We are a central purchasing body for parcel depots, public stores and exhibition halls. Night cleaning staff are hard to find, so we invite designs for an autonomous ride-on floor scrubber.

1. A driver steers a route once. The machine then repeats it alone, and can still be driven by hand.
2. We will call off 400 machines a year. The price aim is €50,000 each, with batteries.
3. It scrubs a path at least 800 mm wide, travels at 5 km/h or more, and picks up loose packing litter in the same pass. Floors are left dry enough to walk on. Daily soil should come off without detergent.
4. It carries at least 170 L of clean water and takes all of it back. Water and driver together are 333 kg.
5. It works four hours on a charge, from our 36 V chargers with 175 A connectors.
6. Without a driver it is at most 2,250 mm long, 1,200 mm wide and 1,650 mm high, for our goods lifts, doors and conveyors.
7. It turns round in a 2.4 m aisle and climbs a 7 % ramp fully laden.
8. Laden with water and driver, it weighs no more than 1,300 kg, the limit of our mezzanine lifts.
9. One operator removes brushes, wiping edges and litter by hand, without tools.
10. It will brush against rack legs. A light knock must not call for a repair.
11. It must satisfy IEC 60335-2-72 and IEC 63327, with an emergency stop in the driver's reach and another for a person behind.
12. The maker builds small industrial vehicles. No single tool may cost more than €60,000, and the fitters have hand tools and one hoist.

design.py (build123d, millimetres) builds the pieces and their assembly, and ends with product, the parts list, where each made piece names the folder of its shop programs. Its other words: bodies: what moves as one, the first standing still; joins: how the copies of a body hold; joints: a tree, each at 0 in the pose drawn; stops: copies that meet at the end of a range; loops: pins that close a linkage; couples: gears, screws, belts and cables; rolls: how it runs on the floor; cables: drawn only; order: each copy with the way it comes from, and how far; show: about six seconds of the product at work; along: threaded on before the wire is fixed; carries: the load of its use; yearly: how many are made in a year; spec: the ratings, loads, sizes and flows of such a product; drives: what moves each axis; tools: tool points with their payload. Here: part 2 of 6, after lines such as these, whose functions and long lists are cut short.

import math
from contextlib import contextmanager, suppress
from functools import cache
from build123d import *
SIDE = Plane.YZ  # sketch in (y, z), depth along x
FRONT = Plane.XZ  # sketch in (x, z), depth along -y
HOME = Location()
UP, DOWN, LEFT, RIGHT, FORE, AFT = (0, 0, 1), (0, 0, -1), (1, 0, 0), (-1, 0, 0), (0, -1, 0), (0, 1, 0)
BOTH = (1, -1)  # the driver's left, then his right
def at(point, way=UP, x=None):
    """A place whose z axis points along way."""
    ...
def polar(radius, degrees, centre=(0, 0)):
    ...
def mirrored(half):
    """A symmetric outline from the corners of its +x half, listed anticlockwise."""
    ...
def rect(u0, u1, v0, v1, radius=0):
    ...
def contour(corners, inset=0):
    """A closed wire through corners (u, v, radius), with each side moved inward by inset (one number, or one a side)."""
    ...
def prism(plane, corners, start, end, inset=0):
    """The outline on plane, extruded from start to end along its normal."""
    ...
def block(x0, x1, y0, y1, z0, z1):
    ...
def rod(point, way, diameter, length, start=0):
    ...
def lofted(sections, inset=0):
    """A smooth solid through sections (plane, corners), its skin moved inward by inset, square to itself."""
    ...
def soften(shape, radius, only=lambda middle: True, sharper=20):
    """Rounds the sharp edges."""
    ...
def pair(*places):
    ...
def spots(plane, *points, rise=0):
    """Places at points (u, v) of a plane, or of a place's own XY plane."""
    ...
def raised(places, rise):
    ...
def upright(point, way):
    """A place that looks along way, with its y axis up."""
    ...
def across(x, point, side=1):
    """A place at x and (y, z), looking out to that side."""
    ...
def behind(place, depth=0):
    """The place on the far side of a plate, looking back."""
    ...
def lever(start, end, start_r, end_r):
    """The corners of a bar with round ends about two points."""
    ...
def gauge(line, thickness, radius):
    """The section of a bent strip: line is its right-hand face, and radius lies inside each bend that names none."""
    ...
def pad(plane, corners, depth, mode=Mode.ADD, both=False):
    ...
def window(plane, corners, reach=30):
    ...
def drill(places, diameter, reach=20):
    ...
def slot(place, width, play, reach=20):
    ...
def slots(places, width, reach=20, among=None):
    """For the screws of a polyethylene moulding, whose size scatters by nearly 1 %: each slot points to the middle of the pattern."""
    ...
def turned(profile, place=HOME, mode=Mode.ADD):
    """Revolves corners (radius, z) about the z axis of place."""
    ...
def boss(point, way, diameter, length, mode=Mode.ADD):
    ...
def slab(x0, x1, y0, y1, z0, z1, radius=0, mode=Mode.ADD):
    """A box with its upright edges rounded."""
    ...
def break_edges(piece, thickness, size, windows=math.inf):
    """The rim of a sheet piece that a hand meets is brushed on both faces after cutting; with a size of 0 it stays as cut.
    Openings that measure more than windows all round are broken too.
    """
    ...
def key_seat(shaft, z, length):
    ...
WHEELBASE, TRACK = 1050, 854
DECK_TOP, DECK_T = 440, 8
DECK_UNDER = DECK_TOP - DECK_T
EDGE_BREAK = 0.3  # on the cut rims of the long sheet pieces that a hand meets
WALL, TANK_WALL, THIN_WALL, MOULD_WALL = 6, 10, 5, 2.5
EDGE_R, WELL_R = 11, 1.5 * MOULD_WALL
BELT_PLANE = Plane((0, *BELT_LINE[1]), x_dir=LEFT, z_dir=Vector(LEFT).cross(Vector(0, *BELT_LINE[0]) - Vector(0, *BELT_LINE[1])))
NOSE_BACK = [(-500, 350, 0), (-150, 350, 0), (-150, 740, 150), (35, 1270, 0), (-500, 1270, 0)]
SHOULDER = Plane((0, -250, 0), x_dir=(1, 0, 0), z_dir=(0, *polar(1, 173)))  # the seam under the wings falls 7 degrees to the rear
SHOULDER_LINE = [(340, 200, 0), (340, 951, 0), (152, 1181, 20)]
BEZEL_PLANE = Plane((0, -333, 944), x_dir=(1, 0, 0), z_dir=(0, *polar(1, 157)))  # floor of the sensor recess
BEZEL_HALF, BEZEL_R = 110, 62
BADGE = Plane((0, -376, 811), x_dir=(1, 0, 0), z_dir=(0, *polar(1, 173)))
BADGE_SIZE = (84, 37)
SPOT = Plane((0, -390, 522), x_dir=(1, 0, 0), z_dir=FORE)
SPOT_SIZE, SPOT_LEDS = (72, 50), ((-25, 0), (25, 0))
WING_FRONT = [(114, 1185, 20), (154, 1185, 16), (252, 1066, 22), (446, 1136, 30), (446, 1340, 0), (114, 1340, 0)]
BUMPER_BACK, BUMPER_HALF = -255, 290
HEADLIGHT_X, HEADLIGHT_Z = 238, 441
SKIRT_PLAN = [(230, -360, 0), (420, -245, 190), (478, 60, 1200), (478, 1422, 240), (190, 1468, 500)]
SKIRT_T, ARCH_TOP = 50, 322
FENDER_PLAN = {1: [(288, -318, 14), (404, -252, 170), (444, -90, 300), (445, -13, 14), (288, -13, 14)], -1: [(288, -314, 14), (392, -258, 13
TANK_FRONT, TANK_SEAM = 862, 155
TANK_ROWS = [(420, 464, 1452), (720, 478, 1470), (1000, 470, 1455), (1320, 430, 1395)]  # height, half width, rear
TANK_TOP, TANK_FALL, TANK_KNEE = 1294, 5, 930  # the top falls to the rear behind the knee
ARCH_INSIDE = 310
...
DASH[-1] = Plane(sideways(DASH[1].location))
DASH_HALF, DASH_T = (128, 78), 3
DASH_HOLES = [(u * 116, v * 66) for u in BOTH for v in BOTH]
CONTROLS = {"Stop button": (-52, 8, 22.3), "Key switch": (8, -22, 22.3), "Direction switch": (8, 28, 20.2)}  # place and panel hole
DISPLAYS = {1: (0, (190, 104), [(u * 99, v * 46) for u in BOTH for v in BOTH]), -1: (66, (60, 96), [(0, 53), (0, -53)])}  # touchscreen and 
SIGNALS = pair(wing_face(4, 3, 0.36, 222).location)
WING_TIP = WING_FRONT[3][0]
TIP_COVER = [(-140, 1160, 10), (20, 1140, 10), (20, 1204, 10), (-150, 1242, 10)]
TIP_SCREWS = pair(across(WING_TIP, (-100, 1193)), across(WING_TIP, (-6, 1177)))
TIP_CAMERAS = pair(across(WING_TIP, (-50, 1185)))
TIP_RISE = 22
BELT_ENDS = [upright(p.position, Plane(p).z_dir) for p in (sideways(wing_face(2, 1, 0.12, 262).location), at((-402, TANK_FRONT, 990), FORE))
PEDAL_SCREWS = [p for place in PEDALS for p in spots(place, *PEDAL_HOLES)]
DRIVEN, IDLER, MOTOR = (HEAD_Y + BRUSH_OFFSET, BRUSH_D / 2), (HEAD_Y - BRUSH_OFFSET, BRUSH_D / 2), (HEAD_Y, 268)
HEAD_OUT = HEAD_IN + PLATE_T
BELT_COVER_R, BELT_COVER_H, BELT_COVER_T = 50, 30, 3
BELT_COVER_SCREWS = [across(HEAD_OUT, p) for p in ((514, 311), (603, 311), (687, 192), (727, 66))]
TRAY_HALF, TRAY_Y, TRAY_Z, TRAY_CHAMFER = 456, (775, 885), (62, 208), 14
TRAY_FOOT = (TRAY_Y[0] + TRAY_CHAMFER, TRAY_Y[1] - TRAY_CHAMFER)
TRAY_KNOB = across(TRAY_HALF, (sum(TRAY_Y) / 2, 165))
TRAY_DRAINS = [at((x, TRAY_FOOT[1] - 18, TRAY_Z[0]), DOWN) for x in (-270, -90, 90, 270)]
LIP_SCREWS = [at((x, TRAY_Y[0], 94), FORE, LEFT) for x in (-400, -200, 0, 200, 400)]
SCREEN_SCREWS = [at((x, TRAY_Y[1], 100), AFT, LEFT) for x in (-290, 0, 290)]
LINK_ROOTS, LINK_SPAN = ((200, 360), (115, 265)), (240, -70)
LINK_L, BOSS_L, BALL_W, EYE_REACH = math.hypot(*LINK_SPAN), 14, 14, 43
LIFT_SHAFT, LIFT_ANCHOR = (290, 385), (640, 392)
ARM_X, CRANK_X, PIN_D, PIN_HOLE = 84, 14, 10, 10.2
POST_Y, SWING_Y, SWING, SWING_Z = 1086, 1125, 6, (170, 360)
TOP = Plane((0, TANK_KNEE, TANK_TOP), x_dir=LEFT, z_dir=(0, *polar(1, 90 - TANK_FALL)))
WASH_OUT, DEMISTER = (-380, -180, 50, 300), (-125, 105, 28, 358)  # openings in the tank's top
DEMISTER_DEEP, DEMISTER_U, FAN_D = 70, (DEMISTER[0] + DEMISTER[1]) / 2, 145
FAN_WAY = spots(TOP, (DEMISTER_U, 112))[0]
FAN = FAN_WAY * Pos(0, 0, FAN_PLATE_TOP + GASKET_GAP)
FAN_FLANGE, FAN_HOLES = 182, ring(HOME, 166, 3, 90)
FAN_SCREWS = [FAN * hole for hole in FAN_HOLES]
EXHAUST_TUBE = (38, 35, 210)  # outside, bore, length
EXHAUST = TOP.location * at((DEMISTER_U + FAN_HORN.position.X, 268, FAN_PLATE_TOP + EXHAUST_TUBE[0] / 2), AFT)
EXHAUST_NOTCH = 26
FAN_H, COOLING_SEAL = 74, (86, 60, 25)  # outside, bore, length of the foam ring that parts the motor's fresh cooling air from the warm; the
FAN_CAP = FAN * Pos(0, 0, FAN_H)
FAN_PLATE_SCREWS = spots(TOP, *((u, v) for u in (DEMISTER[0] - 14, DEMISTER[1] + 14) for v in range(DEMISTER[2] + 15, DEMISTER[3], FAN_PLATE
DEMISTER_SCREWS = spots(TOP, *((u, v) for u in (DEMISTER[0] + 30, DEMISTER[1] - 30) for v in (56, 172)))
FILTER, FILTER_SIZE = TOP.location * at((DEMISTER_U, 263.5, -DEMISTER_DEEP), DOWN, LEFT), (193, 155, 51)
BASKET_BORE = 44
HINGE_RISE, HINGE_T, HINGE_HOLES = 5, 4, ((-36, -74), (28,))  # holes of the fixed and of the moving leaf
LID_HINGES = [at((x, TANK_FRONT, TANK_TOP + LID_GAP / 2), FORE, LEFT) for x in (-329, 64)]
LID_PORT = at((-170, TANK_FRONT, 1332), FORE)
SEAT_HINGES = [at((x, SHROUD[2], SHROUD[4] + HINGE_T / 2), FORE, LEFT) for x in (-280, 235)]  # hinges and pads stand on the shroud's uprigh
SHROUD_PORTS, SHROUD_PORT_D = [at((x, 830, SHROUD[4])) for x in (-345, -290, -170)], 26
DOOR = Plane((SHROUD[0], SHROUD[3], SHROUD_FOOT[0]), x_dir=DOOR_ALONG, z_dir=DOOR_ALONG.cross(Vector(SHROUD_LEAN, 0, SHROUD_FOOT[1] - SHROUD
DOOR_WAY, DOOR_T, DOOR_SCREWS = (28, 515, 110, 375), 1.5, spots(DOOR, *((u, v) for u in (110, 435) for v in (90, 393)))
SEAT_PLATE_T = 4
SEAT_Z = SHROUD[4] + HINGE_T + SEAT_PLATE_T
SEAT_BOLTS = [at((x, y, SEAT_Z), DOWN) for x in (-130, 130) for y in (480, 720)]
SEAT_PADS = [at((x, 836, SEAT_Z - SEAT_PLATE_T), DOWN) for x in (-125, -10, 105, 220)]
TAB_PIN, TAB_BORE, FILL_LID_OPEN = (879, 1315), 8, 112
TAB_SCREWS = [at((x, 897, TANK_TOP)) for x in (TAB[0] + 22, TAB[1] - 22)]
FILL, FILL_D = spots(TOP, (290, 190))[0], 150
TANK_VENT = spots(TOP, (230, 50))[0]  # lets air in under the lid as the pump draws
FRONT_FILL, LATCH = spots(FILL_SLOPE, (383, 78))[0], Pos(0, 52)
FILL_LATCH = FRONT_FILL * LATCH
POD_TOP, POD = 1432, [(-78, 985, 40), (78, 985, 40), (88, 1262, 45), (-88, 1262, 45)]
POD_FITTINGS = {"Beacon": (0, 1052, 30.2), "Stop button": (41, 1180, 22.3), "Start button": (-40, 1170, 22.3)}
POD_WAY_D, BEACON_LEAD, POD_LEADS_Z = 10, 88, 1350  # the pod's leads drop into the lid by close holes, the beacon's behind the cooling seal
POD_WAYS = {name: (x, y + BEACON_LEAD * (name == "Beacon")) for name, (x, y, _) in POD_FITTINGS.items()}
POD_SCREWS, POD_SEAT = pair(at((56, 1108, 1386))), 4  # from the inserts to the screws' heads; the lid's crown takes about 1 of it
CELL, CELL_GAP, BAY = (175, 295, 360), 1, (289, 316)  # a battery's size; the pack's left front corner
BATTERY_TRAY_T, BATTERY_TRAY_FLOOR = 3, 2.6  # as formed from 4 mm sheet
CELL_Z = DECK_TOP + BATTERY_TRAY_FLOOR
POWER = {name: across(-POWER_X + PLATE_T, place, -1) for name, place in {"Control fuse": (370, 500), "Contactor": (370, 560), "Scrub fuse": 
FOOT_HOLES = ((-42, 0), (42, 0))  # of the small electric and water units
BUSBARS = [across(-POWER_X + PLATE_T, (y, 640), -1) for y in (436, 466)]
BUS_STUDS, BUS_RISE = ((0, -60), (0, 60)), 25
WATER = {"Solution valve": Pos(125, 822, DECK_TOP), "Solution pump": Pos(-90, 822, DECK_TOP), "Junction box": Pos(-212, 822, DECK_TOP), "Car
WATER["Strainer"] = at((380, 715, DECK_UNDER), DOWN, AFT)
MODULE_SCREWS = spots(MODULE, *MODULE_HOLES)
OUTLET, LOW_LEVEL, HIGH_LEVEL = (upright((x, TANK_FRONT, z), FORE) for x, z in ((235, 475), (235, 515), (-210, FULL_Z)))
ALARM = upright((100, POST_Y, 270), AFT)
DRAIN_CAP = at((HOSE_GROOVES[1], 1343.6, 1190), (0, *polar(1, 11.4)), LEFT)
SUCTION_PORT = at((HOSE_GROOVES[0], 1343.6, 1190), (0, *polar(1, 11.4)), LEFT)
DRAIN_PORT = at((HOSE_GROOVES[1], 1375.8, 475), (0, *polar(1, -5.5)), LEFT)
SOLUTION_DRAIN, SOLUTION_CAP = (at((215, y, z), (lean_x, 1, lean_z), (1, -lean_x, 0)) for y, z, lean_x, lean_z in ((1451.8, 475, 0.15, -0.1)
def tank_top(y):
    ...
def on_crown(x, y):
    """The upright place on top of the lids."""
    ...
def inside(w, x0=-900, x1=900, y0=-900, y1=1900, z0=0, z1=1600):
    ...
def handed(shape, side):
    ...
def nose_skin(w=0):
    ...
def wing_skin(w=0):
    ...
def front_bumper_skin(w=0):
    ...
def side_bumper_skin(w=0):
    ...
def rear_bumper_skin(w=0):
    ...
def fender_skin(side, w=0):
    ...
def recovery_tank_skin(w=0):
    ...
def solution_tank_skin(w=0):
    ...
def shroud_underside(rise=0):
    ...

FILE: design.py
@cache
def seat_shroud_skin(w=0):
    right, left, front, rear, top = SHROUD
    rows = [(Plane.XY.offset(z), [(right + lean + SHROUD_TAPER, front, 40), (left, front, 18), (left, rear, 18), (right + lean, rear, 18)]) for z, lean in zip(SHROUD_FOOT, (0, SHROUD_LEAN))]
    return soften(lofted(rows, w) & prism(SIDE, [*shroud_underside(), (900, top, 0), (200, top, 0)], -600, 600, w), EDGE_R - w)


def lid_blank(w):
    """Both lids as one crowned cushion."""
    across, along = LID_CROWN_R
    _, half, rear = TANK_ROWS[-1]
    plan = lambda lean: mirrored([(half + 8 - lean, TANK_FRONT, 46), (half + 8 - lean, rear - 38 - lean, 225), (205, rear + 12 - lean, 200)])
    wall = lofted([(Plane.XY.offset(z), plan(lean)) for z, lean in ((1230, -6), (1420, 22))], w)
    centre = (LID_CROWN_Y, LID_CROWN - along)
    arc = [polar(along - w, a, centre) for a in (60, 80, 100)]
    crown = Face(Wire([Edge.make_three_point_arc(*arc), *Wire.make_polygon([arc[2], (arc[2][0], 800), (arc[0][0], 800), arc[0]], close=False).edges()]))
    axis = Axis((0, 0, LID_CROWN - across), AFT)
    return soften(wall & Solid.revolve((SIDE * crown).rotate(axis, -20), 40, axis), 30 - w, lambda p: p.Z > 1240)


def lid_underside(w):
    return prism(SIDE, [(700, TANK_TOP + LID_GAP, 0), (TANK_KNEE, TANK_TOP + LID_GAP, 600), (1600, tank_top(1600) + LID_GAP, 0), (1600, 1500, 0), (700, 1500, 0)], -600, 600, w)


@cache
def recovery_lid_skin(w=0):
    return soften(lid_blank(w) & lid_underside(w) & inside(w, x1=TANK_SEAM - 2), EDGE_R - w)


@cache
def solution_lid_skin(w=0):
    notch = soften(block(TAB[0] - 2 - w, TAB[1] + 2 + w, 800, 925 + w, 1200, 1338 + w), 6 + w)
    return soften((lid_blank(w) - notch) & lid_underside(w) & inside(w, x0=TANK_SEAM + 2), EDGE_R - w)


# ================================================================ rotomoulded pieces
@cache
def demister_skin(w=0):
    u0, u1, v0, v1 = DEMISTER
    return soften(prism(TOP, rect(u0 + 3, u1 - 3, v0 + 3, v1 - 3, 22), -DEMISTER_DEEP + w, -w, w), 10 - w)


@cache
def debris_tray_skin(w=0):
    (front, rear), (bottom, top) = TRAY_Y, TRAY_Z
    section = [(front, top), (front, bottom + TRAY_CHAMFER), *((y, bottom) for y in TRAY_FOOT), (rear, bottom + TRAY_CHAMFER), (rear, top)]
    return soften(prism(SIDE, [(*corner, 12) for corner in section], w - TRAY_HALF, TRAY_HALF - w, w), 10 - w)


def on_side(places, side):
    return [p for p in places if p.position.X * side > 0]


def hinge_holes(hinges, leaf):
    return [p for hinge in hinges for p in spots(hinge, *((0, v) for v in HINGE_HOLES[leaf]))]


def sized(diameter, *groups):
    return [(place, diameter) for group in groups for place in group]


def bushed(spigot, *groups):
    """The holes for fittings that sit in a seal bush."""
    return sized(spigot + 2 * GROMMET_WALL, *groups)


def own_axes(name):
    """Where a moulding's own origin lies; z is square to the face on which it lies to be routed."""
    axes = {"Demister": TOP}
    (u0, v0, _), (u1, v1, _) = WING_FRONT[2:4]
    for side, wing in ((1, "Left wing"), (-1, "Right wing")):
        square = SHOULDER.x_dir * side * (v0 - v1) + SHOULDER.y_dir * (u1 - u0)
        axes[wing] = Plane(DASH[side].origin, x_dir=DASH[side].y_dir.cross(square), z_dir=square)
    return axes.get(name, Plane.XY)


@cache
def mouldings():
    """For each moulding: skin, wall, threaded inserts (place, size), plain holes (place, diameter) and routed windows (plane, corners, depth)."""
    u, v = HEADLIGHT_X, HEADLIGHT_Z
    behind_panel = sized(14, spots(BEZEL_PLANE, *BEZEL_BOSSES)) + sized(70, spots(BEZEL_PLANE, (0, GRILLE_V - 20), (0, GRILLE_V + 20))) + sized(20, spots(BEZEL_PLANE, (0, CAMERA_V + 1)))
    table = {
        "Nose": (nose_skin, WALL, sized(8, NOSE_BOLTS) + sized(6, COVER_SCREWS), sized(SLEEVE_HOLE, raised(PANEL_SCREWS, WALL)) + sized(8, spots(BADGE, *BADGE_PEGS)) + bushed(LARGE_SPIGOT, spots(SPOT, *SPOT_LEDS)) + behind_panel, [
            (COVER_LOW, mirrored([(168, 400, 10), (168, 522, 10), (198, 535, 10), (198, 775, 10)]), 30),
            (COVER_HIGH, mirrored([(198, -5, 10), (198, 275, 20), (118, 385, 20), (118, 480, 10)]), 30),
            (Plane((0, 0, NOSE_SEAT - 12), x_dir=LEFT, z_dir=DOWN), rect(-168, 168, 130, 292, 10), (-70, 2)),
            (Plane(SHOULDER.from_local_coords((0, SHOULDER_LINE[2][1], 0)), x_dir=LEFT, z_dir=SHOULDER.y_dir), rect(-118, 118, -112, 170, 10), 22)]),
        "Front bumper": (front_bumper_skin, WALL, sized(8, FRONT_BUMPER_BOLTS) + sized(6, CHIN_SCREWS), sized(SLEEVE_HOLE, raised(HEADLIGHT_BOLTS, WALL)) + sized(14, pair(at((u - 22, BUMPER_BACK, v + 19), AFT))), [
            (FRONT.offset(330), rect(x - 37, x + 37, v - 35, v + 35, 14), (-50, 14)) for x in (u, -u)]),
        "Rear bumper": (rear_bumper_skin, WALL, sized(8, REAR_BUMPER_BOLTS), [], []),
        "Solution tank": (solution_tank_skin, TANK_WALL, sized(8, CHEEK_BOLTS, SOLUTION_BOLTS) + sized(6, TAB_SCREWS, [FILL_LATCH, SOLUTION_CAP]), bushed(SMALL_SPIGOT, [LOW_LEVEL]) + bushed(FILL_SPIGOT, [FRONT_FILL]) + [(OUTLET, SMALL_SPIGOT), (SOLUTION_DRAIN, LARGE_SPIGOT), (FILL, FILL_D), (TANK_VENT, 4)], []),
        "Recovery tank": (recovery_tank_skin, TANK_WALL, sized(8, RECOVERY_BOLTS) + sized(6, FAN_PLATE_SCREWS, hinge_holes(LID_HINGES, 0), MODULE_SCREWS, [BELT_ENDS[1], DRAIN_CAP]), bushed(LARGE_SPIGOT, [SUCTION_PORT]) + bushed(SMALL_SPIGOT, [HIGH_LEVEL]) + [(DRAIN_PORT, LARGE_SPIGOT)], [
            (TOP, rect(*opening, 25), (-14, TANK_WALL + 12)) for opening in (WASH_OUT, DEMISTER)]),
        "Demister": (demister_skin, THIN_WALL, sized(6, DEMISTER_SCREWS), [(FAN_WAY, FAN_D + 1)], [
            (Plane(FILTER), rect(-FILTER_SIZE[0] / 2, FILTER_SIZE[0] / 2, -FILTER_SIZE[1] / 2, FILTER_SIZE[1] / 2, 10), 12)]),
        "Recovery lid": (recovery_lid_skin, WALL, sized(6, hinge_holes(LID_HINGES, 1), POD_SCREWS), [(on_crown(*way), POD_WAY_D) for way in POD_WAYS.values()] + [(on_crown(DEMISTER_U, round(FAN_CAP.position.Y)), COOLING_SEAL[1]), (LID_PORT, 26)], [
            (Plane(behind(TOP.location, -LID_GAP)), rect(-DEMISTER[1] - 31, 31 - DEMISTER[0], DEMISTER[2] - 12, DEMISTER[3] + 16, 20), 10),
            (Plane(behind(TOP.location, -LID_GAP)), rect(-EXHAUST.position.X - EXHAUST_NOTCH, EXHAUST_NOTCH - EXHAUST.position.X, DEMISTER[3], 500, 10), (-2, 42))]),
        "Solution lid": (solution_lid_skin, WALL, [], sized(8.5, [at((x, *TAB_PIN), way) for x, way in ((TANK_SEAM + 2, RIGHT), (TAB[0] - 2, LEFT), (TAB[1] + 2, RIGHT))]), []),
        "Seat shroud": (seat_shroud_skin, WALL, sized(8, SHROUD_BOLTS) + sized(6, hinge_holes(SEAT_HINGES, 0), DOOR_SCREWS), sized(SHROUD_PORT_D, SHROUD_PORTS), [
            (DOOR, rect(*DOOR_WAY, 25), 9),
            (Plane(upright((OUTLET.position.X, SHROUD[3], DECK_TOP), AFT)), rect(-30, 40, -20, 175, 20), 14),
            (Plane((0, 592, SHROUD[4])), rect(-385, 265, -257, 198, 25), 9),
            (BELT_PLANE, rect(-450, 297, 54.5, 602, 18), 11)]),
        "Debris tray": (debris_tray_skin, THIN_WALL, sized(8, [TRAY_KNOB]) + sized(6, LIP_SCREWS), sized(CLEAR[6], SCREEN_SCREWS) + sized(8, TRAY_DRAINS), [
            (FRONT.offset(-TRAY_Y[0]), rect(16 - TRAY_HALF, TRAY_HALF - 16, 108, 194, 12), 10)]),
    }
    for side, name in ((1, "Left"), (-1, "Right")):
        threads = sized(8, on_side(WING_BOLTS, side)) + sized(6, spots(DASH[side], *DASH_HOLES), on_side(TIP_SCREWS + BELT_ENDS[:1], side))
        holes = bushed(SMALL_SPIGOT, on_side(SIGNALS + TIP_CAMERAS, side)) + sized(SMALL_WAY_D, on_side(WING_PORTS, side))
        table[f"{name} wing"] = (lambda w=0, side=side: handed(wing_skin(w), side), WALL, threads, holes, [(own_axes(f"{name} wing"), rect(-98, 98, -57, 57, 12), 46)])
        table[f"{name} bumper"] = (lambda w=0, side=side: handed(side_bumper_skin(w), side), WALL, sized(8, on_side(SIDE_BUMPER_BOLTS, side)), [], [])
        table[f"{name} fender"] = (lambda w=0, side=side: handed(fender_skin(side, w), side), WALL, sized(8, FENDER_BOLTS[side]), [], [])
    return table


def pocket(place, size, w=0, swell=0, foot=0):
    """A round-nosed pin in the mould leaves a blind pocket, and the wall grows over it as a closed boss."""
    r = INSERT_D[size] / 2 + w + swell
    mouth = [(r, -w - foot), (r + foot + 2, 2 - w), (r + foot + 2, 5)] if foot else [(r, 5)]
    nose = Edge.make_three_point_arc(*(polar(r, a, (0, INSERT_D[size] / 2 - INSERT_L - 1)) for a in (-90, -45, 0)))
    section = Wire([nose, *Wire.make_polygon([nose @ 1, *mouth, (0, 5), nose @ 0], close=False).edges()])
    return place * Solid.revolve(Plane.XZ * Face(section), 360, Axis.Z)


@cache
def cored(name, w=0):
    """A moulding's skin with the pockets for its inserts."""
    skin, _, threads, _, _ = mouldings()[name]
    melt = INSERT_BOSSES.get(name, INSERT_BOSS) if w else ()
    return (skin(w) - [pocket(place, size, w, *melt) for place, size in threads]).solid() if threads else skin(w)


def closed_shell(name, wall):
    """A moulding as it leaves the mould: what lies between its outer and its inner skin."""
    skins = Compound([cored(name).shell(), cored(name, wall).shell()])
    return max(inside(0).split(skins, keep=Keep.ALL), key=lambda room: len(room.faces()))


def span(depth):
    """How far a window is cut before and behind its plane."""
    return depth if isinstance(depth, tuple) else (-depth, depth)


@cache
def moulding(name):
    _, wall, _, holes, windows = mouldings()[name]
    own = own_axes(name).location.inverse()
    routed = [prism(plane, corners, -span(depth)[1], -span(depth)[0]) for plane, corners, depth in windows]
    drilled = [rod(p.position, Plane(p).z_dir, d, hole_reach(d), -wall - hole_reach(d)) for p, d in holes]
    with BuildPart() as piece:
        add(own * closed_shell(name, wall))
        if routed or drilled:
            add([own * room for room in (*routed, *drilled)], mode=Mode.SUBTRACT)
    return piece.part


def hole_reach(diameter):
    return 3 + diameter / 8


def make_nose():
    return moulding("Nose")


def make_left_wing():
    return moulding("Left wing")


def make_right_wing():
    return moulding("Right wing")


def make_front_bumper():
    return moulding("Front bumper")


def make_left_bumper():
    return moulding("Left bumper")


def make_right_bumper():
    with BuildPart() as bumper:
        add(make_left_bumper())
        mirror(about=SIDE, mode=Mode.REPLACE)
    return bumper.part


def make_rear_bumper():
    return moulding("Rear bumper")


def make_left_fender():
    return moulding("Left fender")


def make_right_fender():
    return moulding("Right fender")


def make_solution_tank():
    return moulding("Solution tank")


def make_recovery_tank():
    return moulding("Recovery tank")


def make_demister():
    return moulding("Demister")


def make_recovery_lid():
    return moulding("Recovery lid")


def make_solution_lid():
    return moulding("Solution lid")


def make_seat_shroud():
    return moulding("Seat shroud")


def make_debris_tray():
    return moulding("Debris tray")


# ================================================================ thermoformed covers
@cache
def belt_cover_skin(w=0):
    """The outside of the belt cover, in the side plate's plane; it narrows by its draft."""
    rows = [(SIDE.offset(HEAD_OUT + rise), lever(MOTOR, DRIVEN, BELT_COVER_R + 2 - rise / 15, BELT_COVER_R + 2 - rise / 15)) for rise in (-10, BELT_COVER_H - w)]
    return soften(lofted(rows, w), 6 - w, lambda p: p.X > HEAD_OUT)


BELT_COVER_RIM = [(494, 262, 50), (633, 40, 30), (743, 42, 12), (727, 140, 40), (703, 206, 14), (660, 232, 30), (616, 327, 14), (499, 327, 14)]


def make_belt_cover():
    with BuildPart() as cover:
        add(belt_cover_skin())
        slab(HEAD_OUT - 20, HEAD_OUT, 400, 900, 0, 400, mode=Mode.SUBTRACT)
        pad(SIDE.offset(HEAD_OUT), BELT_COVER_RIM, BELT_COVER_T)
        add(belt_cover_skin(BELT_COVER_T), mode=Mode.SUBTRACT)
        drill(BELT_COVER_SCREWS, SLEEVE_HOLE, 8)
    return cover.part


def make_belt_gasket():
    """As it is before it is squeezed."""
    with BuildPart() as gasket:
        pad(SIDE.offset(HEAD_OUT), BELT_COVER_RIM, GASKET_T)
        window(SIDE.offset(HEAD_OUT), lever(MOTOR, DRIVEN, BELT_COVER_R - 1, BELT_COVER_R - 1))
        drill(BELT_COVER_SCREWS, GASKET_HOLE)
    return gasket.part


def battery_tray_skin(w=0):
    """The inside of the spill tray, moved outward by w."""
    x0, x1, y0, y1 = BAY[0] - 4 * (CELL[0] + CELL_GAP), BAY[0] + 1, BAY[1] - 1, BAY[1] + CELL[0] + CELL[1] + 2 * CELL_GAP
    step, notch = BAY[0] - 2 * (CELL[1] + CELL_GAP), BAY[1] + CELL[0]
    plan = lambda g: [(step - g, y0 - g, 8), (x1 + g, y0 - g, 8), (x1 + g, y1 + g, 8), (x0 - g, y1 + g, 8), (x0 - g, notch - g, 8), (step - g, notch - g, 8)]
    return soften(lofted([(Plane.XY.offset(CELL_Z + rise), plan(1 + rise / 16)) for rise in (-w, 60)], -w), 4 + w, lambda p: p.Z < CELL_Z + 1)


def make_battery_tray():
    with BuildPart() as tray:
        add(battery_tray_skin(BATTERY_TRAY_T))
        add(battery_tray_skin(), mode=Mode.SUBTRACT)
        split(bisect_by=Plane.XY.offset(CELL_Z + 22), keep=Keep.BOTTOM)
        split(bisect_by=Plane.XY.offset(DECK_TOP), keep=Keep.TOP)
    return tray.part


# ================================================================ injection-moulded covers; each skin is moved inward by w
def shell(skin):
    add(skin(0))
    add(skin(MOULD_WALL), mode=Mode.SUBTRACT)


def wells(places, height, w):
    """The pockets in which the heads of a cover's screws lie."""
    return [Solid.make_cone(6.5 + w, 6.5 + w + height / 40, height, Plane(place).offset(MOULD_WALL - w * 2)) for place in places]


def with_wells(hull, places, height, w):
    """Sinks the wells into a cover, and rounds their mouths, so that the wall stays even there and has no notch inside."""
    mouth = lambda p: any(math.hypot(q.X, q.Y) < 12 and q.Z > 2 * MOULD_WALL for q in (Plane(place).to_local_coords(p) for place in places))
    return soften(hull - wells(places, height, w), WELL_R - w, mouth)

def bezel_skin(w=0):
    outline = lambda g: [(-BEZEL_HALF + g, g, BEZEL_R - g), (BEZEL_HALF - g, g, BEZEL_R - g), (BEZEL_HALF - g, 141 - g, 6), (-BEZEL_HALF + g, 141 - g, 6)]
    hull = soften(lofted([(Plane.XY, outline(1)), (Plane.XY.offset(BEZEL_RISE - w), outline(5 - w / 6))], w), 4 - w, lambda p: p.Z > 20)
    return hull if w else hull + Solid.make_box(*GATE_FLAT, Plane((-GATE_FLAT[0] / 2, 1, 0)))


def make_sensor_bezel():
    with BuildPart() as bezel:
        shell(bezel_skin)
        for place in spots(HOME, *BEZEL_BOSSES):
            turned([(1.7, 0), (3.6, 0), (3.8, BEZEL_RISE - MOULD_WALL), (1.5, BEZEL_RISE - MOULD_WALL)], place)
    return bezel.part


def badge_skin():
    """A plate with a raised border."""
    oval = lambda inset, z: Wire.make_ellipse(*(half - inset for half in BADGE_SIZE), Plane.XY.offset(z))
    return Solid.make_loft([oval(1, 0), oval(1, MOULD_WALL), oval(1.6, 4.5)], ruled=True) - Solid.make_loft([oval(5.5, MOULD_WALL), oval(4, 5)], ruled=True)


def make_badge():
    with BuildPart() as badge:
        add(badge_skin())
        for place in spots(HOME, *BADGE_PEGS):
            turned([(2.4, 0), (2.55, -11), (3.75, -11), (3.9, 0)], place)
    return badge.part


def tip_cover_skin(w=0):
    seat = SIDE.offset(WING_TIP)
    hull = soften(lofted([(seat, TIP_COVER), (seat.offset(TIP_RISE - w), [(-118, 1169, 16), (14, 1150, 12), (14, 1198, 12), (-134, 1223, 12)])], w), 4 - w, lambda p: p.X > WING_TIP + 15)
    return with_wells(hull, on_side(TIP_SCREWS, 1), TIP_RISE + 5, w)


def tip_cover(side):
    with BuildPart() as cover:
        shell(tip_cover_skin)
        drill(on_side(TIP_CAMERAS, 1), 24, 30)
        slots(on_side(TIP_SCREWS, 1), SLEEVE_HOLE, 5)
        if side < 0:
            mirror(about=SIDE, mode=Mode.REPLACE)
    return cover.part


def make_left_tip_cover():
    return tip_cover(1)


def make_right_tip_cover():
    return tip_cover(-1)


def pod_skin(w=0):
    flared = [(x + math.copysign(26, x), y + (38 if y > 1100 else -26), r + 22) for x, y, r in POD]
    hull = soften(lofted([(Plane.XY.offset(1330), flared), (Plane.XY.offset(POD_TOP - w), POD)], w), 14 - w, lambda p: p.Z > 1400)
    return with_wells(hull, raised(POD_SCREWS, POD_SEAT - MOULD_WALL), 60, w)


def make_pod():
    with BuildPart() as pod:
        shell(pod_skin)
        add(lid_blank(-0.1), mode=Mode.SUBTRACT)
        slots(POD_SCREWS, SLEEVE_HOLE, 8)
        for x, y, hole in POD_FITTINGS.values():
            drill([Pos(x, y, POD_TOP)], hole, 6)
        vent = lofted([(Plane.XY.offset(z), rect(-half, half, 1275 - 2 * half, 1275 + 2 * half, 1.5)) for z, half in ((1365, 4), (1425, 2.5))])
        add([Pos(x, 0) * vent for x in range(-36, 37, 12)], mode=Mode.SUBTRACT)  # the fan motor's cooling air enters here
    return pod.part


FILL_PLAN = (-46, 44, -52, 78)


def fill_cover_skin(w=0):
    rim, top = rect(*FILL_PLAN, 16), rect(-43, 41, -49, 75, 14)
    hull = Solid.make_loft([Pos(0, 0, z) * contour(outline, w) for z, outline in ((0, rim), (2, rim), (12 - w, top))], ruled=True)
    return soften(hull, 5 - w, lambda p: p.Z > 8) - wells([LATCH], 20, w)


def make_fill_cover():
    """Lies on the sloping front of the solution tank, with a spigot in the seal bush of its filler hole."""
    with BuildPart() as cover:
        shell(fill_cover_skin)
        turned([(29.7, 12 - MOULD_WALL), (30, -12), (31.3, -12), (31.7, 12 - MOULD_WALL)])
        drill([LATCH], SLEEVE_HOLE, 5)
    return cover.part


TAB_PLAN = (TAB[0] - 1.5, TAB[1] + 1.5, TANK_FRONT + 6, 916)


def hinge_tab_skin(w=0):
    x0, x1, y0, y1 = TAB_PLAN
    rows = [(Plane.XY.offset(z), rect(x0 + lean, x1 - lean, y0 + lean, y1 - lean, 5)) for z, lean in ((TANK_TOP, 0), (1333 - w, 0.8))]
    return with_wells(soften(lofted(rows, w), 4 - w, lambda p: p.Z > 1325), TAB_SCREWS, 50, w)


def make_hinge_tab(drilled=True):
    with BuildPart() as tab:
        shell(hinge_tab_skin)
        slots(TAB_SCREWS, SLEEVE_HOLE, 5)
        if drilled:
            drill([across(TAB[0], TAB_PIN)], TAB_BORE, 200)
    return tab.part


BASKET_DEEP, BASKET_MOUTH = 180, at((0, -17.5, -50), AFT)


def basket_skin(w=0):
    return lofted([(Plane.XY.offset(w - BASKET_DEEP), rect(-72, 72, -105, -22, 16)), (Plane.XY.offset(w), rect(-84, 84, -125, -16, 16))], w)


def make_debris_basket(drilled=True):
    """Hangs by its lip on the ledge of the lid's seal."""
    with BuildPart() as basket:
        pad(Plane.XY, rect(-95, 95, -135, -5, 22), MOULD_WALL)
        shell(basket_skin)
        for u in range(-54, 55, 12):
            pad(Plane.XY.offset(-BASKET_DEEP), rect(u - 2, u + 2, -90, -37, 1), MOULD_WALL, Mode.SUBTRACT)
        if drilled:
            drill([BASKET_MOUTH], BASKET_BORE, 10)
    return basket.part


# ================================================================ chassis weldment
def flange_bolts(place, size):
    return spots(place, (-size[1] / 2, 0), (size[1] / 2, 0))


def make_deck():
    with BuildPart() as deck:
        extrude(Pos(0, 0, DECK_UNDER) * Face(contour(mirrored(SKIRT_PLAN), SKIRT_T + 0.5)), DECK_T, dir=UP)
        split(bisect_by=FRONT.offset(-DECK_FRONT), keep=Keep.BOTTOM)
        window(Plane.XY.offset(DECK_TOP), rect(-45, 45, 1335, 1500, 20))  # the suction hose passes here
        drill([Pos(0, 0, DECK_TOP)], HATCH_D)
        for x, y, diameter in DECK_HOLES.values():
            drill([Pos(x, y, DECK_TOP)], diameter)
        for pattern in (SOLUTION_BOLTS, RECOVERY_BOLTS, NOSE_BOLTS):
            slots(pattern, CLEAR[8], 80)
        drill(COLUMN_BOLTS, CLEAR[10])
        drill(HATCH_SCREWS + PEDAL_SCREWS + [p for place in WATER.values() for p in spots(place, *FOOT_HOLES)], 6)
    return deck.part


def make_rail(edge=EDGE_BREAK):
    with BuildPart() as rail:
        pad(SIDE, RAIL, RAIL_T)
        drill([across(0, AXLE)], AXLE_TUBE[0] + 0.3)
        drill([across(0, p) for p in LINK_ROOTS], 14.3)
        drill(flange_bolts(across(0, LIFT_SHAFT), LIFT_FLANGE), CLEAR[12])
        drill([across(0, p) for p in RAIL_WAYS], FRAME_WAY_D)
        break_edges(rail, RAIL_T, edge)
    return rail.part


def make_axle_plate():
    with BuildPart() as plate:
        pad(SIDE, AXLE_PLATE, LUG_T)
        drill([across(0, tuple(STRAP_BOLT.position)[1:])], 8)
        drill([across(0, AXLE)], AXLE_TUBE[0] + 0.3)
    return plate.part


def make_axle_tube():
    diameter, wall, half = AXLE_TUBE
    with BuildPart() as tube:
        Cylinder(diameter / 2, 2 * half)
        Cylinder(diameter / 2 - wall, 2 * half, mode=Mode.SUBTRACT)
    return tube.part


STUB_START = TRACK / 2 - HUB_HALF - AXLE_TUBE[2]
STUB_END = STUB_START + 2 * HUB_HALF
STUB = [(19.3, -60), (19.8, -59.5), (19.8, 0), (25, 0), (25, STUB_START - 4), (21.5, STUB_START - 4), (21.5, STUB_START), (STUB_D / 2 - 0.01, STUB_START), (STUB_D / 2 - 0.01, STUB_END + 5), (STUB_D / 2 - 1, STUB_END + 6)]  # seats g6: the inner rings stand still, and slide on
STUB_GROOVE = (33, STUB_END + 0.1, 1.6)  # DIN 471


def groove(diameter, start, width, outer):
    turned([(diameter / 2, start), (outer / 2, start), (outer / 2, start + width), (diameter / 2, start + width)], mode=Mode.SUBTRACT)


def spindle(outside, bore=None):
    """Turns an outside profile, listed by rising z, round a bore listed likewise."""
    turned(outside + (bore or [(0, outside[0][1]), (0, outside[-1][1])])[::-1])


def make_stub_axle():
    with BuildPart() as stub:
        spindle(STUB)
        groove(*STUB_GROOVE, 60)
    return stub.part


WHEEL_SPACER = (42, 36, 2 * (HUB_HALF - WHEEL_BEARING[2]))  # outside, bore, length


def make_wheel_spacer():
    return sleeve(*WHEEL_SPACER)


def make_outrigger():
    with BuildPart() as outrigger:
        pad(FRONT.offset(-PLATE_T / 2), OUTRIGGER, PLATE_T)
        drill(spots(FRONT, OUTRIGGER_WAY), FRAME_WAY_D)
    return outrigger.part


def make_front_tie():
    with BuildPart() as tie:
        pad(FRONT.offset(-DECK_FRONT - PLATE_T), FRONT_TIE, PLATE_T)
        slots(FRONT_BUMPER_BOLTS, CLEAR[8])
        drill(LIDAR_SCREWS, CLEAR[6])
        drill([at((0, DECK_FRONT, 232), AFT)], 16)
    return tie.part


def make_steering_plate():
    with BuildPart() as plate:
        slab(-RAIL_X, RAIL_X, DECK_FRONT + PLATE_T, 112, SLEW_Z[3], SLEW_Z[3] + STEER_PLATE_T)
        drill([Pos(0, 0, SLEW_Z[3])], 124)
        drill([FOOT_BEARING], 30)
        drill([Pos(*LIDAR_WAY, SLEW_Z[3])], SMALL_WAY_D)
        drill(SLEW_BOLTS, CLEAR[10])
        drill(flange_bolts(FOOT_BEARING, SMALL_FLANGE), 10)
        drill(spots(ANGLE_SENSOR, *ANGLE_SENSOR_HOLES), 6)
        window(Plane(ANGLE_SENSOR), lever(polar(TENSIONER_SLOT[0], -26, TENSIONER), polar(TENSIONER_SLOT[1], 154, TENSIONER), CLEAR[10] / 2, CLEAR[10] / 2))
    return plate.part


def make_steering_stop():
    """Stands on z = 0, with its inner face on y = 0."""
    length, height = STEER_STOP
    with BuildPart() as stop:
        pad(FRONT.offset(-LUG_T), rect(-length / 2, length / 2, 0, height), LUG_T)
    return stop.part


def make_steering_lug():
    return make_steering_stop()


def make_stop_bar():
    length, width = STOP_BAR
    with BuildPart() as bar:
        slab(-length / 2, length / 2, 0, width, 0, PLATE_T)
    return bar.part


def make_harness_loop():
    """Hangs from z = 0; the cables are tied into it."""
    wire, width, depth, radius = HARNESS_LOOP
    with BuildPart() as hanger:
        with BuildLine() as path:
            FilletPolyline(*((hand * width / 2, 0, z) for hand, z in ((-1, 0), (-1, -depth), (1, -depth), (1, 0))), radius=radius)
        with BuildSketch(Plane((-width / 2, 0, 0))):
            Circle(wire / 2)
        sweep(path=path.wire())
    return hanger.part


def make_bumper_tab():
    with BuildPart() as tab:
        pad(Plane.XY, [(-TAB_HALF, -24, 8), (TAB_HALF, -24, 8), (TAB_HALF, DECK_UNDER - TAB_Z), (-TAB_HALF, DECK_UNDER - TAB_Z)], PLATE_T)
        slot(HOME, CLEAR[8], 10)
    return tab.part


def make_roller_arm():
    x, y = ROLLER
    with BuildPart() as arm:
        pad(FRONT.offset(-35), gauge([(x - 84, DECK_UNDER), (x - 84, ROLLER_ARM_Z), (x + 26, ROLLER_ARM_Z)], TAPPED_T, 15), 70)
        pad(Plane.XY, rect(0, x + 26, -35, 35, 25), 500, Mode.INTERSECT)
        drill([Pos(x, 0, ROLLER_ARM_Z)], 10)
    return arm.part


def make_guard_hanger():
    with BuildPart() as hanger:
        pad(SIDE, [(GUARD_POST_Y[0], DECK_UNDER), (GUARD_POST_Y[0], 225, 10), (GUARD_POST_Y[1], 225, 10), (GUARD_POST_Y[1], DECK_UNDER)], LUG_T)
        drill([across(0, tuple(p.position)[1:]) for p in GUARD_BOLTS[:2]], CLEAR[12])
    return hanger.part


def make_guard_lug():
    with BuildPart() as lug:
        pad(SIDE, GUARD_LUG, TAPPED_T)
        drill([across(0, HITCH)], PIN_HOLE)
        drill([across(0, GUARD_PIVOT)], 10)
    return lug.part


def make_actuator_lug():
    y, z = LIFT_ANCHOR
    with BuildPart() as lug:
        pad(SIDE, [(y - 30, DECK_UNDER), (y - 18, z - 18, 14), (y + 18, z - 18, 14), (y + 50, DECK_UNDER)], LUG_T)
        drill([across(0, LIFT_ANCHOR)], PIN_HOLE)
    return lug.part


def make_squeegee_post(edge=EDGE_BREAK):
    with BuildPart() as post:
        pad(FRONT.offset(-POST_Y), rect(-RAIL_X, RAIL_X, 115, DECK_UNDER), LUG_T)
        drill(spots(FRONT.offset(-POST_Y), POST_WAY), POST_WAY_D)
        drill(spots(ALARM, *FOOT_HOLES), 6)
        break_edges(post, LUG_T, edge)
    return post.part


def make_pivot_lug():
    with BuildPart() as lug:
        pad(Plane.XY, [(-50, POST_Y), (50, POST_Y), (16, SWING_Y + 22, 14), (-16, SWING_Y + 22, 14)], LUG_T)
        drill([Pos(0, SWING_Y, 0)], 20.3)
    return lug.part


BOSS = [(6.6, -6), (7, -5.6), (7, 0), (10, 0), (10, BOSS_L - 2), (8, BOSS_L)]


def make_link_boss():
    with BuildPart() as link_boss:
        spindle(BOSS)
        drill([Pos()], 10)
    return link_boss.part


def make_tank_cheek():
    with BuildPart() as cheek:
        pad(SIDE.offset(ARCH_INSIDE - PLATE_T), [(y, z, 12 * (z > DECK_TOP)) for y, z, _ in TANK_CHEEK], PLATE_T)
        slots(CHEEK_BOLTS, CLEAR[8], among=SOLUTION_BOLTS)
        slots(FENDER_BOLTS[1], CLEAR[8])
    return cheek.part


def make_foot_guard():
    with BuildPart() as guard:
        pad(FRONT.offset(-FENDER_PLAN[-1][-1][1] - PLATE_T), [(-380, DECK_TOP), (-300, DECK_TOP), (-300, 670, 20), (-380, 670, 20)], PLATE_T)
        slots(FENDER_BOLTS[-1], CLEAR[8])
    return guard.part


def make_battery_fence(edge=EDGE_BREAK):
    with BuildPart() as fence:
        pad(FRONT.offset(-SHROUD[2]), [(-420, DECK_TOP), (290, DECK_TOP), (290, FENCE_TOP, 12), (POWER_X, FENCE_TOP, 12), (POWER_X, 540, 12), (-420, 540, 12)], PLATE_T)
        slots(SHROUD_BOLTS, CLEAR[8])
        break_edges(fence, PLATE_T, edge)
    return fence.part


def make_battery_guard():
    """Covers the edge of the power panel, and holds the rear row on its right."""
    with BuildPart() as guard:
        pad(Plane.XY.offset(DECK_TOP), gauge(BAY_GUARD[::-1], 4, 6), FENCE_TOP - DECK_TOP)
    return guard.part


def make_power_panel():
    with BuildPart() as panel:
        pad(SIDE.offset(POWER_X - PLATE_T), [(318, DECK_TOP), (BAY_GUARD[0][1], DECK_TOP), (BAY_GUARD[0][1], 795, 10), (318, 795, 10)], PLATE_T)
        drill([p for place in POWER.values() for p in spots(place, *FOOT_HOLES)] + [p for bar in BUSBARS for p in spots(bar, *BUS_STUDS)], 6)
    return panel.part


def make_floor_hatch():
    with BuildPart() as hatch:
        boss((0, 0, DECK_TOP), UP, HATCH_D + 52, HATCH_T)
        drill(HATCH_SCREWS, CLEAR[6])
    return hatch.part


def make_static_strap():
    """Carbon-loaded rubber, from a bare thread in the axle plate down to the floor."""
    with BuildPart() as strap:
        pad(Plane(STRAP_BOLT), rect(-14, 14, -STRAP_BOLT.position.Z, 16, 4), STRAP_T)
        drill([STRAP_BOLT], SLEEVE_D[8] - 0.4)
    return strap.part


# ================================================================ guards
def guard_places(rise):
    """The middle of each short straight of the front guard, and the quarter points of each long one, looking outward."""
    corners = [Vector(*c[:2], 84) for c in GUARD_LINE]
    return [at(a + (b - a) * t, (b - a).cross(Vector(UP)), UP) * Pos(0, 0, rise) for a, b in zip(corners, corners[1:]) for t in ((0.25, 0.75) if (b - a).length > 300 else (0.5,))]


def make_guard_band(edge=EDGE_BREAK):
    with BuildPart() as band:
        pad(Plane.XY.offset(GUARD_Z[0]), gauge(GUARD_LINE, GUARD_T, 0), GUARD_Z[1] - GUARD_Z[0] - PLATE_T)
        drill(guard_places(0), 6)
        break_edges(band, GUARD_T, edge)
    return band.part


def guard_strip(inner, thickness, low, high, edge=0):
    """A strip that lies round the front guard, inner clear of its band."""
    layers = gauge([(*c[:2], *(r + GUARD_T + inner for r in c[2:])) for c in moved_line(GUARD_LINE, inner + thickness)], thickness, 0)
    with BuildPart() as strip:
        pad(Plane.XY.offset(low), layers, high - low)
        drill(guard_places(inner), CLEAR[6])
        break_edges(strip, thickness, edge)
    return strip.part


def moved_line(line, by):
    """An open line of corners, moved to its right."""
    return [(*moved[:2], *corner[2:]) for moved, corner in zip(gauge([c[:2] for c in line], -by, 0)[: len(line) - 1 : -1], line)]


def make_guard_skirt():
    return guard_strip(0, GUARD_SKIRT[2], *GUARD_SKIRT[:2])


def make_skirt_retainer(edge=EDGE_BREAK):
    return guard_strip(GUARD_SKIRT[2], 2, 70, 98, edge)


def make_guard_top(edge=EDGE_BREAK):
    rim = [(*c[:2], c[2] + GUARD_T + 3 if len(c) > 2 else 10) for c in moved_line(GUARD_LINE, 3)]
    with BuildPart() as top:
        pad(Plane.XY.offset(GUARD_Z[1] - PLATE_T), rim + mirrored([(385, 175, 20), (370, -60, 60), (230, -212, 60)]), PLATE_T)
        break_edges(top, PLATE_T, edge)
    return top.part


def make_guard_post():
    y0, y1 = GUARD_POST_Y
    with BuildPart() as post:
        pad(SIDE, [(y0 - 20, GUARD_Z[1]), (y1 + 25, GUARD_Z[1]), (y1, 277, 10), (y0, 277, 10)], LUG_T)
        window(SIDE, rect(y0 + 8, y0 + 70, 175, 215, 6))
        window(SIDE, [(y0 + 88, 175, 6), (y1 + 2, 175, 6), (y1 - 6, 215, 6), (y0 + 88, 215, 6)])
        drill([across(0, tuple(p.position)[1:]) for p in GUARD_BOLTS[:2]], CLEAR[12])
    return post.part


REAR_GUARD_PATH = REAR_GUARD + [(-x, y, z) for x, y, z in reversed(REAR_GUARD)]


def make_rear_guard():
    diameter, wall, radius = REAR_GUARD_TUBE
    with BuildPart() as guard:
        with BuildLine() as path:
            FilletPolyline(*REAR_GUARD_PATH, radius=radius)
        with BuildSketch(Plane(REAR_GUARD_PATH[0], z_dir=Vector(REAR_GUARD_PATH[1]) - Vector(REAR_GUARD_PATH[0]))):
            Circle(diameter / 2)
            Circle(diameter / 2 - wall, mode=Mode.SUBTRACT)
        sweep(path=path.wire())
    return guard.part


def make_guard_gusset():
    with BuildPart() as gusset:
        pad(SIDE, [(1425, 250, 12), (1545, 190, 12), (1545, 260, 20), (1500, 425, 12), (1462, 425, 12), (1462, 300, 12)], LUG_T)
        drill([across(0, HITCH)], PIN_HOLE)
        drill([across(0, GUARD_PIVOT)], CLEAR[10])
    return gusset.part


# ================================================================ wheels and steering
WHEEL_SEAT = WHEEL_BEARING[1] - 0.03  # N7
WEB_HALF, HUB_R, WHEEL_BORE, RIM_HALF = 6, 47, 64, REAR_TYRE[1] / 2 - 3
RIM_INSIDE, WHEEL_CHAMFER = RIM_D / 2 - 8, 1  # the chamfer breaks the edges where a turned face meets the cast skin


def wheel_section(stock=0):
    """The cast wheel centre, with stock on the faces that are turned."""
    rim, wide, bore = RIM_D / 2 + stock, RIM_HALF + stock, WHEEL_BORE / 2 - stock
    half = [(rim, wide), (RIM_INSIDE + stock / 20, wide), (RIM_INSIDE - (wide - stock - WEB_HALF) / 20, WEB_HALF, 8), (HUB_R + (HUB_HALF - WEB_HALF) / 20, WEB_HALF, 8), (HUB_R - stock / 20, HUB_HALF + stock), (bore, HUB_HALF + stock)]
    outside, within = ([(rim + wide / 40, 0)], [(bore - wide / 30, 0)]) if stock else ([], [])  # draft from the parting
    return outside + half + within + [(r, -z, *blend) for r, z, *blend in half[::-1]]


def make_wheel_centre():
    outer, width = WHEEL_SEAT, WHEEL_BEARING[2]
    with BuildPart() as centre:
        turned(wheel_section())
        chamfer([edge for edge in centre.edges().filter_by(GeomType.CIRCLE) if round(edge.radius, 3) in (RIM_INSIDE, HUB_R)], WHEEL_CHAMFER)
        for hand in BOTH:
            turned([(0, hand * (HUB_HALF - width)), (outer / 2, hand * (HUB_HALF - width)), (outer / 2, hand * (HUB_HALF - 1)), (outer / 2 + 1, hand * HUB_HALF), (0, hand * HUB_HALF)], mode=Mode.SUBTRACT)
    return centre.part


def pitch_radius(teeth):
    return CHAIN_PITCH / 2 / math.sin(math.pi / teeth)


def toothed(teeth, z, thickness):
    """A chain wheel with a gap on its +y axis."""
    radius, seat, step = pitch_radius(teeth), CHAIN_ROLLER / 2 + 0.03, 360 / teeth
    edges, tips = [], []
    for k in range(teeth):
        a = 90 + k * step
        centre = polar(radius, a)
        edges.append(Edge.make_three_point_arc(*(polar(seat, a + 180 + turn, centre) for turn in (58, 0, -58))))
        tips.append([polar(radius + 3.2, a + step / 2 + hand * math.degrees(0.7 / radius)) for hand in (-1, 1)])
    links = [e for k in range(teeth) for e in Wire.make_polygon([edges[k] @ 1, *tips[k], edges[(k + 1) % teeth] @ 0], close=False).edges()]
    extrude(Pos(0, 0, z) * Face(Wire(edges + links)), thickness, dir=UP)


def make_steering_sprocket():
    with BuildPart() as sprocket:
        toothed(TEETH[0], FORK_TOP, SPROCKET_T)
        drill([Pos(0, 0, FORK_TOP)], SLEW_D[0])
        drill(FORK_BOLTS, CLEAR[12])
    return sprocket.part


BUSH_SEAT = SLEW_D[0] / 2 + 0.02
CENTRING_BUSH = [(BUSH_SEAT - 0.7, FORK_TOP - 4), (BUSH_SEAT - 0.17, FORK_TOP - 3.5), (BUSH_SEAT - 0.17, SLEW_Z[0] + 1), (BUSH_SEAT, SLEW_Z[0] + 2), (BUSH_SEAT, SLEW_Z[2]), (30, SLEW_Z[2]), (30, SLEW_Z[2] + 8), (ANGLE_SENSOR_BORE / 2 + 0.02, SLEW_Z[2] + 8), (ANGLE_SENSOR_BORE / 2 + 0.02, 343), (ANGLE_SENSOR_BORE / 2 - 1, 344)]
CENTRING_BORE = 42
TENSIONER_SPACER = (22, 10.5, SLEW_Z[3] - TENSIONER_Z - TENSIONER_SIZE[1] - 3)


def make_centring_bush():
    """Pressed into the slewing bearing; it centres the sprocket and the wheel drive, and turns the angle sensor."""
    with BuildPart() as bush:
        spindle(CENTRING_BUSH, [(CENTRING_BORE / 2, CENTRING_BUSH[k][1]) for k in (0, -1)])
    return bush.part


def make_tensioner_spacer():
    return sleeve(*TENSIONER_SPACER)


def plain_shaft(diameter, z0, z1):
    r = diameter / 2
    return [(r - 0.8, z0), (r, z0 + 0.8), (r, z1 - 0.8), (r - 0.8, z1)]


LOWER_SHAFT_D = SHAFT_D - 0.04  # f7 when it is plated, so that its whole length slides through the motor
LOWER_SHAFT = plain_shaft(LOWER_SHAFT_D, *SHAFT_Z)
UPPER_KEYS = ((37, 20), (HUB_SEAT + 16, 16))
UPPER_SHAFT = [*plain_shaft(SHAFT_D, 24, 0)[:2], (SHAFT_D / 2, HUB_SEAT), (WHEEL_SEAT_D / 2, HUB_SEAT), (WHEEL_SEAT_D / 2, HUB_SEAT + 31), (4.8, HUB_SEAT + 31), (4.8, HUB_SEAT + 34.5), (6, HUB_SEAT + 34.5), (6, HUB_SEAT + 50), (5, HUB_SEAT + 51)]


def make_lower_steering_shaft():
    with BuildPart() as shaft:
        spindle(LOWER_SHAFT)
        groove(*PINION_GROOVE, 30)
        for seat in SHAFT_KEYS:
            key_seat(SHAFT_D, *seat)
    return shaft.part


def make_upper_steering_shaft():
    with BuildPart() as shaft:
        spindle(UPPER_SHAFT)
        key_seat(SHAFT_D, *UPPER_KEYS[0])
        key_seat(WHEEL_SEAT_D, *UPPER_KEYS[1])
    return shaft.part


# ================================================================ column weldment and its covers
def make_column_base():
    with BuildPart() as base:
        slab(-152, 152, DECK_FRONT + 3, -152, DECK_TOP, COLUMN_FOOT, 8)
        drill(COLUMN_BOLTS, CLEAR[10])
        for name in ("shaft", "harness", "mains"):
            drill([Pos(*DECK_HOLES[name][:2], DECK_TOP)], DECK_HOLES[name][2])
    return base.part


def make_column_side():
    with BuildPart() as side:
        pad(SIDE.offset(COLUMN_IN), COLUMN_SIDE, PLATE_T)
        slots(on_side(WING_BOLTS, 1), CLEAR[8])
        drill(WING_PORTS[:1], SMALL_WAY_D)
        drill(on_side(SIDE_WAYS, 1), SIDE_WAY_D)
        drill([across(COLUMN_X, tuple(p.position)[1:]) for p in UNIT_SCREWS], 6)
    return side.part


def motor_plate(hole):
    with BuildPart() as plate:
        slab(-COLUMN_IN, COLUMN_IN, SHAFT_Y - 50, SHAFT_Y + 48, 0, PLATE_T)
        drill([Pos(0, SHAFT_Y, 0)], 30)
        drill(PLATE_WAYS, PLATE_WAY_D)
        drill(raised(STEER_MOTOR_BOLTS, -STEER_MOTOR_Z[1]), hole)
    return plate.part


def make_motor_plate():
    return motor_plate(CLEAR[8])


def make_motor_stay():
    return motor_plate(SLEEVE_D[8] + 1)


def make_bearing_plate():
    with BuildPart() as plate:
        pad(Plane(HEAD_BEARING).offset(-TAPPED_T), rect(-COLUMN_IN, COLUMN_IN, -50, 32), TAPPED_T)
        drill([HEAD_BEARING], 44)
        drill(flange_bolts(HEAD_BEARING, SMALL_FLANGE), 10)
    return plate.part


def make_sensor_plate():
    with BuildPart() as plate:
        pad(BEZEL_PLANE.offset(-WALL - PLATE_T), rect(-COLUMN_IN, COLUMN_IN, 135, 242), PLATE_T)
        drill(PANEL_SCREWS, 6)
        window(BEZEL_PLANE, rect(-23, 23, 150, 226, 4))
    return plate.part


def make_camera_plate():
    with BuildPart() as plate:
        pad(Plane(DEPTH_CAMERA).offset(-PLATE_T), rect(-COLUMN_IN, COLUMN_IN, -45, -16), PLATE_T)
        drill(DEPTH_SCREWS, CLEAR[4])
    return plate.part


def make_board_plate():
    with BuildPart() as plate:
        pad(FRONT.offset(-BOARD_PLATE_Y), rect(-COLUMN_IN, COLUMN_IN, 780, 920), 4)
        drill(spots(BOARD, *BOARD_HOLES), 3)
    return plate.part


def make_column_top():
    with BuildPart() as top:
        pad(BROW_TOP.offset(-BROW_T - PLATE_T), rect(-COLUMN_IN, COLUMN_IN, 55, 95), PLATE_T)
        drill(BROW_SCREWS, 6)
    return top.part

def make_brow():
    with BuildPart() as brow:
        pad(SIDE.offset(1 - COLUMN_X), gauge(BROW[::-1], BROW_T, 3), 2 * COLUMN_X - 2)
        drill(BROW_SCREWS, CLEAR[6], 8)
        drill(TOP_LIDAR_SCREWS, CLEAR[4], 8)
        drill([TOP_LIDAR], 14, 8)
        drill(spots(BROW_TOP, (0, BROW_TOP.to_local_coords(BROW_HOLE.position).Y)), 26, 8)
    return brow.part


def make_lidar_hood():
    with BuildPart() as hood:
        pad(Plane(TOP_LIDAR * at((0, 0, 0), LEFT, AFT)).offset(-36), gauge([(-30, 0), (38, 0), (38, 58)], 2, 2), 72)
        drill(TOP_LIDAR_SCREWS, CLEAR[4], 8)
        drill([TOP_LIDAR], 14, 8)
    return hood.part


def make_sensor_panel():
    with BuildPart() as panel:
        pad(BEZEL_PLANE, [(-BEZEL_HALF, 0, BEZEL_R), (BEZEL_HALF, 0, BEZEL_R), (BEZEL_HALF, 268, 3), (-BEZEL_HALF, 268, 3)], PANEL_T)
        window(BEZEL_PLANE, rect(-21, 21, GRILLE_V - 34, GRILLE_V + 34, 4))
        drill(PANEL_SCREWS, CLEAR[6])
        drill(BEZEL_SCREWS, CLEAR[4])
        drill(GRILLE_SCREWS, 3)
        drill(spots(BEZEL_PLANE, (0, CAMERA_V)), 16)
    return panel.part


def make_grille():
    face = Plane(spots(BEZEL_PLANE, (0, GRILLE_V), rise=PANEL_T)[0])
    with BuildPart() as grille:
        pad(face, rect(-34, 34, -44, 44, 6), 3)
        for k in range(6):
            pad(face, rect(-GRILLE_HALF, GRILLE_HALF, 14 * k - 37.5, 14 * k - 32.5, 2), 3)
        window(face, rect(-22, 22, -35, 35, 4))
        drill(GRILLE_SCREWS, CLEAR[3])
    return grille.part


def make_column_cover(edge=EDGE_BREAK):
    (y0, z0, radius), (y1, z1, _) = NOSE_BACK[2:4]
    top = 1150
    with BuildPart() as cover:
        pad(SIDE.offset(-232), gauge([(y0 + (y1 - y0) * (top - z0) / (z1 - z0), top), (y0, z0, radius - COVER_T), (y0, COLUMN_FOOT + 4)], COVER_T, 0), 464)
        for hand in BOTH:
            window(COVER_HIGH, [(hand * 240, 275), (hand * 240, 450), (hand * 110, 450)])
        for face, u, v in ((COVER_LOW, 130, 590), (COVER_HIGH, 110, 120)):  # cooling slots
            add([prism(face, rect(hand * u - 45, hand * u + 45, v + 15 * k, v + 6 + 15 * k, 2.9), -30, 30) for hand in BOTH for k in range(7)], mode=Mode.SUBTRACT)
        slots(COVER_SCREWS, CLEAR[6])
        break_edges(cover, COVER_T, edge, windows=100)
    return cover.part


def dash_panel(side):
    a, b = DASH_HALF
    pad(DASH[side], rect(-a, a, -b, b, 12), DASH_T)
    slots(spots(DASH[side], *DASH_HOLES), CLEAR[6])
    u, (wide, high), holes = DISPLAYS[side]
    window(DASH[side], rect(u - wide / 2, u + wide / 2, -high / 2, high / 2, 3))
    drill(spots(DASH[side].location * Pos(u, 0), *holes), 3)


def make_screen_panel():
    with BuildPart() as panel:
        dash_panel(1)
    return panel.part


def make_switch_panel():
    with BuildPart() as panel:
        dash_panel(-1)
        for u, v, hole in CONTROLS.values():
            drill(spots(DASH[-1], (u, v)), hole)
    return panel.part


FAN_PLATE = rect(DEMISTER[0] - 26, DEMISTER[1] + 26, DEMISTER[2] - 9, DEMISTER[3] + 12, 16)


def make_fan_plate():
    with BuildPart() as plate:
        pad(TOP.offset(GASKET_GAP), FAN_PLATE, PLATE_T)
        drill([FAN], FAN_D + 1)
        drill(FAN_SCREWS, 6)
        slots(FAN_PLATE_SCREWS, CLEAR[6])
        slots(DEMISTER_SCREWS, CLEAR[6])
    return plate.part


def make_exhaust_tube():
    return sleeve(*EXHAUST_TUBE)


def make_tank_gasket():
    """Seals the fan plate on the tank and on the demister; as it is before it is squeezed."""
    with BuildPart() as gasket:
        pad(TOP, FAN_PLATE, GASKET_T)
        drill([FAN], FAN_D + 1)
        drill(FAN_SCREWS, GASKET_HOLE)
        drill(FAN_PLATE_SCREWS + DEMISTER_SCREWS, GASKET_STOP_D - 0.5)
    return gasket.part


def make_fan_gasket():
    """As it is before it is squeezed."""
    with BuildPart() as gasket:
        turned(rect((FAN_D + 1) / 2, FAN_FLANGE / 2, 0, GASKET_T))
        drill(FAN_HOLES, GASKET_HOLE)
    return gasket.part


def make_seat_plate(edge=EDGE_BREAK):
    """Two tabs are folded up in front for the hinges."""
    front, under, right, left = SHROUD[2], SEAT_Z - SEAT_PLATE_T, -400, 280
    tabs = [(place.position.X + u, front + v) for place in SEAT_HINGES for u, v in ((-22, 10), (-22, -5), (22, -5), (22, 10))]
    with BuildPart() as plate:
        pad(SIDE.offset(right), gauge([(front, under + 40), (front, under), (850, under)], SEAT_PLATE_T, 4), left - right)
        pad(Plane.XY.offset(under), [(right, front + 10, 20), *tabs, (left, front + 10, 10), (left, 850, 20), (-145, 850, 15), (-145, 810, 10), (right, 810, 20)], 50, Mode.INTERSECT)
        fillet(plate.edges().filter_by(Axis.Y).group_by(Axis.Z)[-1], 10)
        drill(SEAT_BOLTS, CLEAR[8])
        drill(hinge_holes(SEAT_HINGES, 1), CLEAR[6], 6)
        drill(SEAT_PADS, 4)
        break_edges(plate, SEAT_PLATE_T, edge)
    return plate.part


def make_service_door(edge=EDGE_BREAK):
    u0, u1, v0, v1 = DOOR_WAY
    with BuildPart() as door:
        pad(DOOR, rect(u0 - 8, u1 + 8, v0 - 32, v1 + 32, 25), DOOR_T)
        slots(DOOR_SCREWS, CLEAR[6])
        break_edges(door, DOOR_T, edge)
    return door.part


def make_busbar():
    with BuildPart() as bar:
        slab(-10, 10, -72, 72, 0, 2, 3)
        drill([Pos(0, v, 0) for v in (-60, -20, 20, 60)], CLEAR[6])
    return bar.part
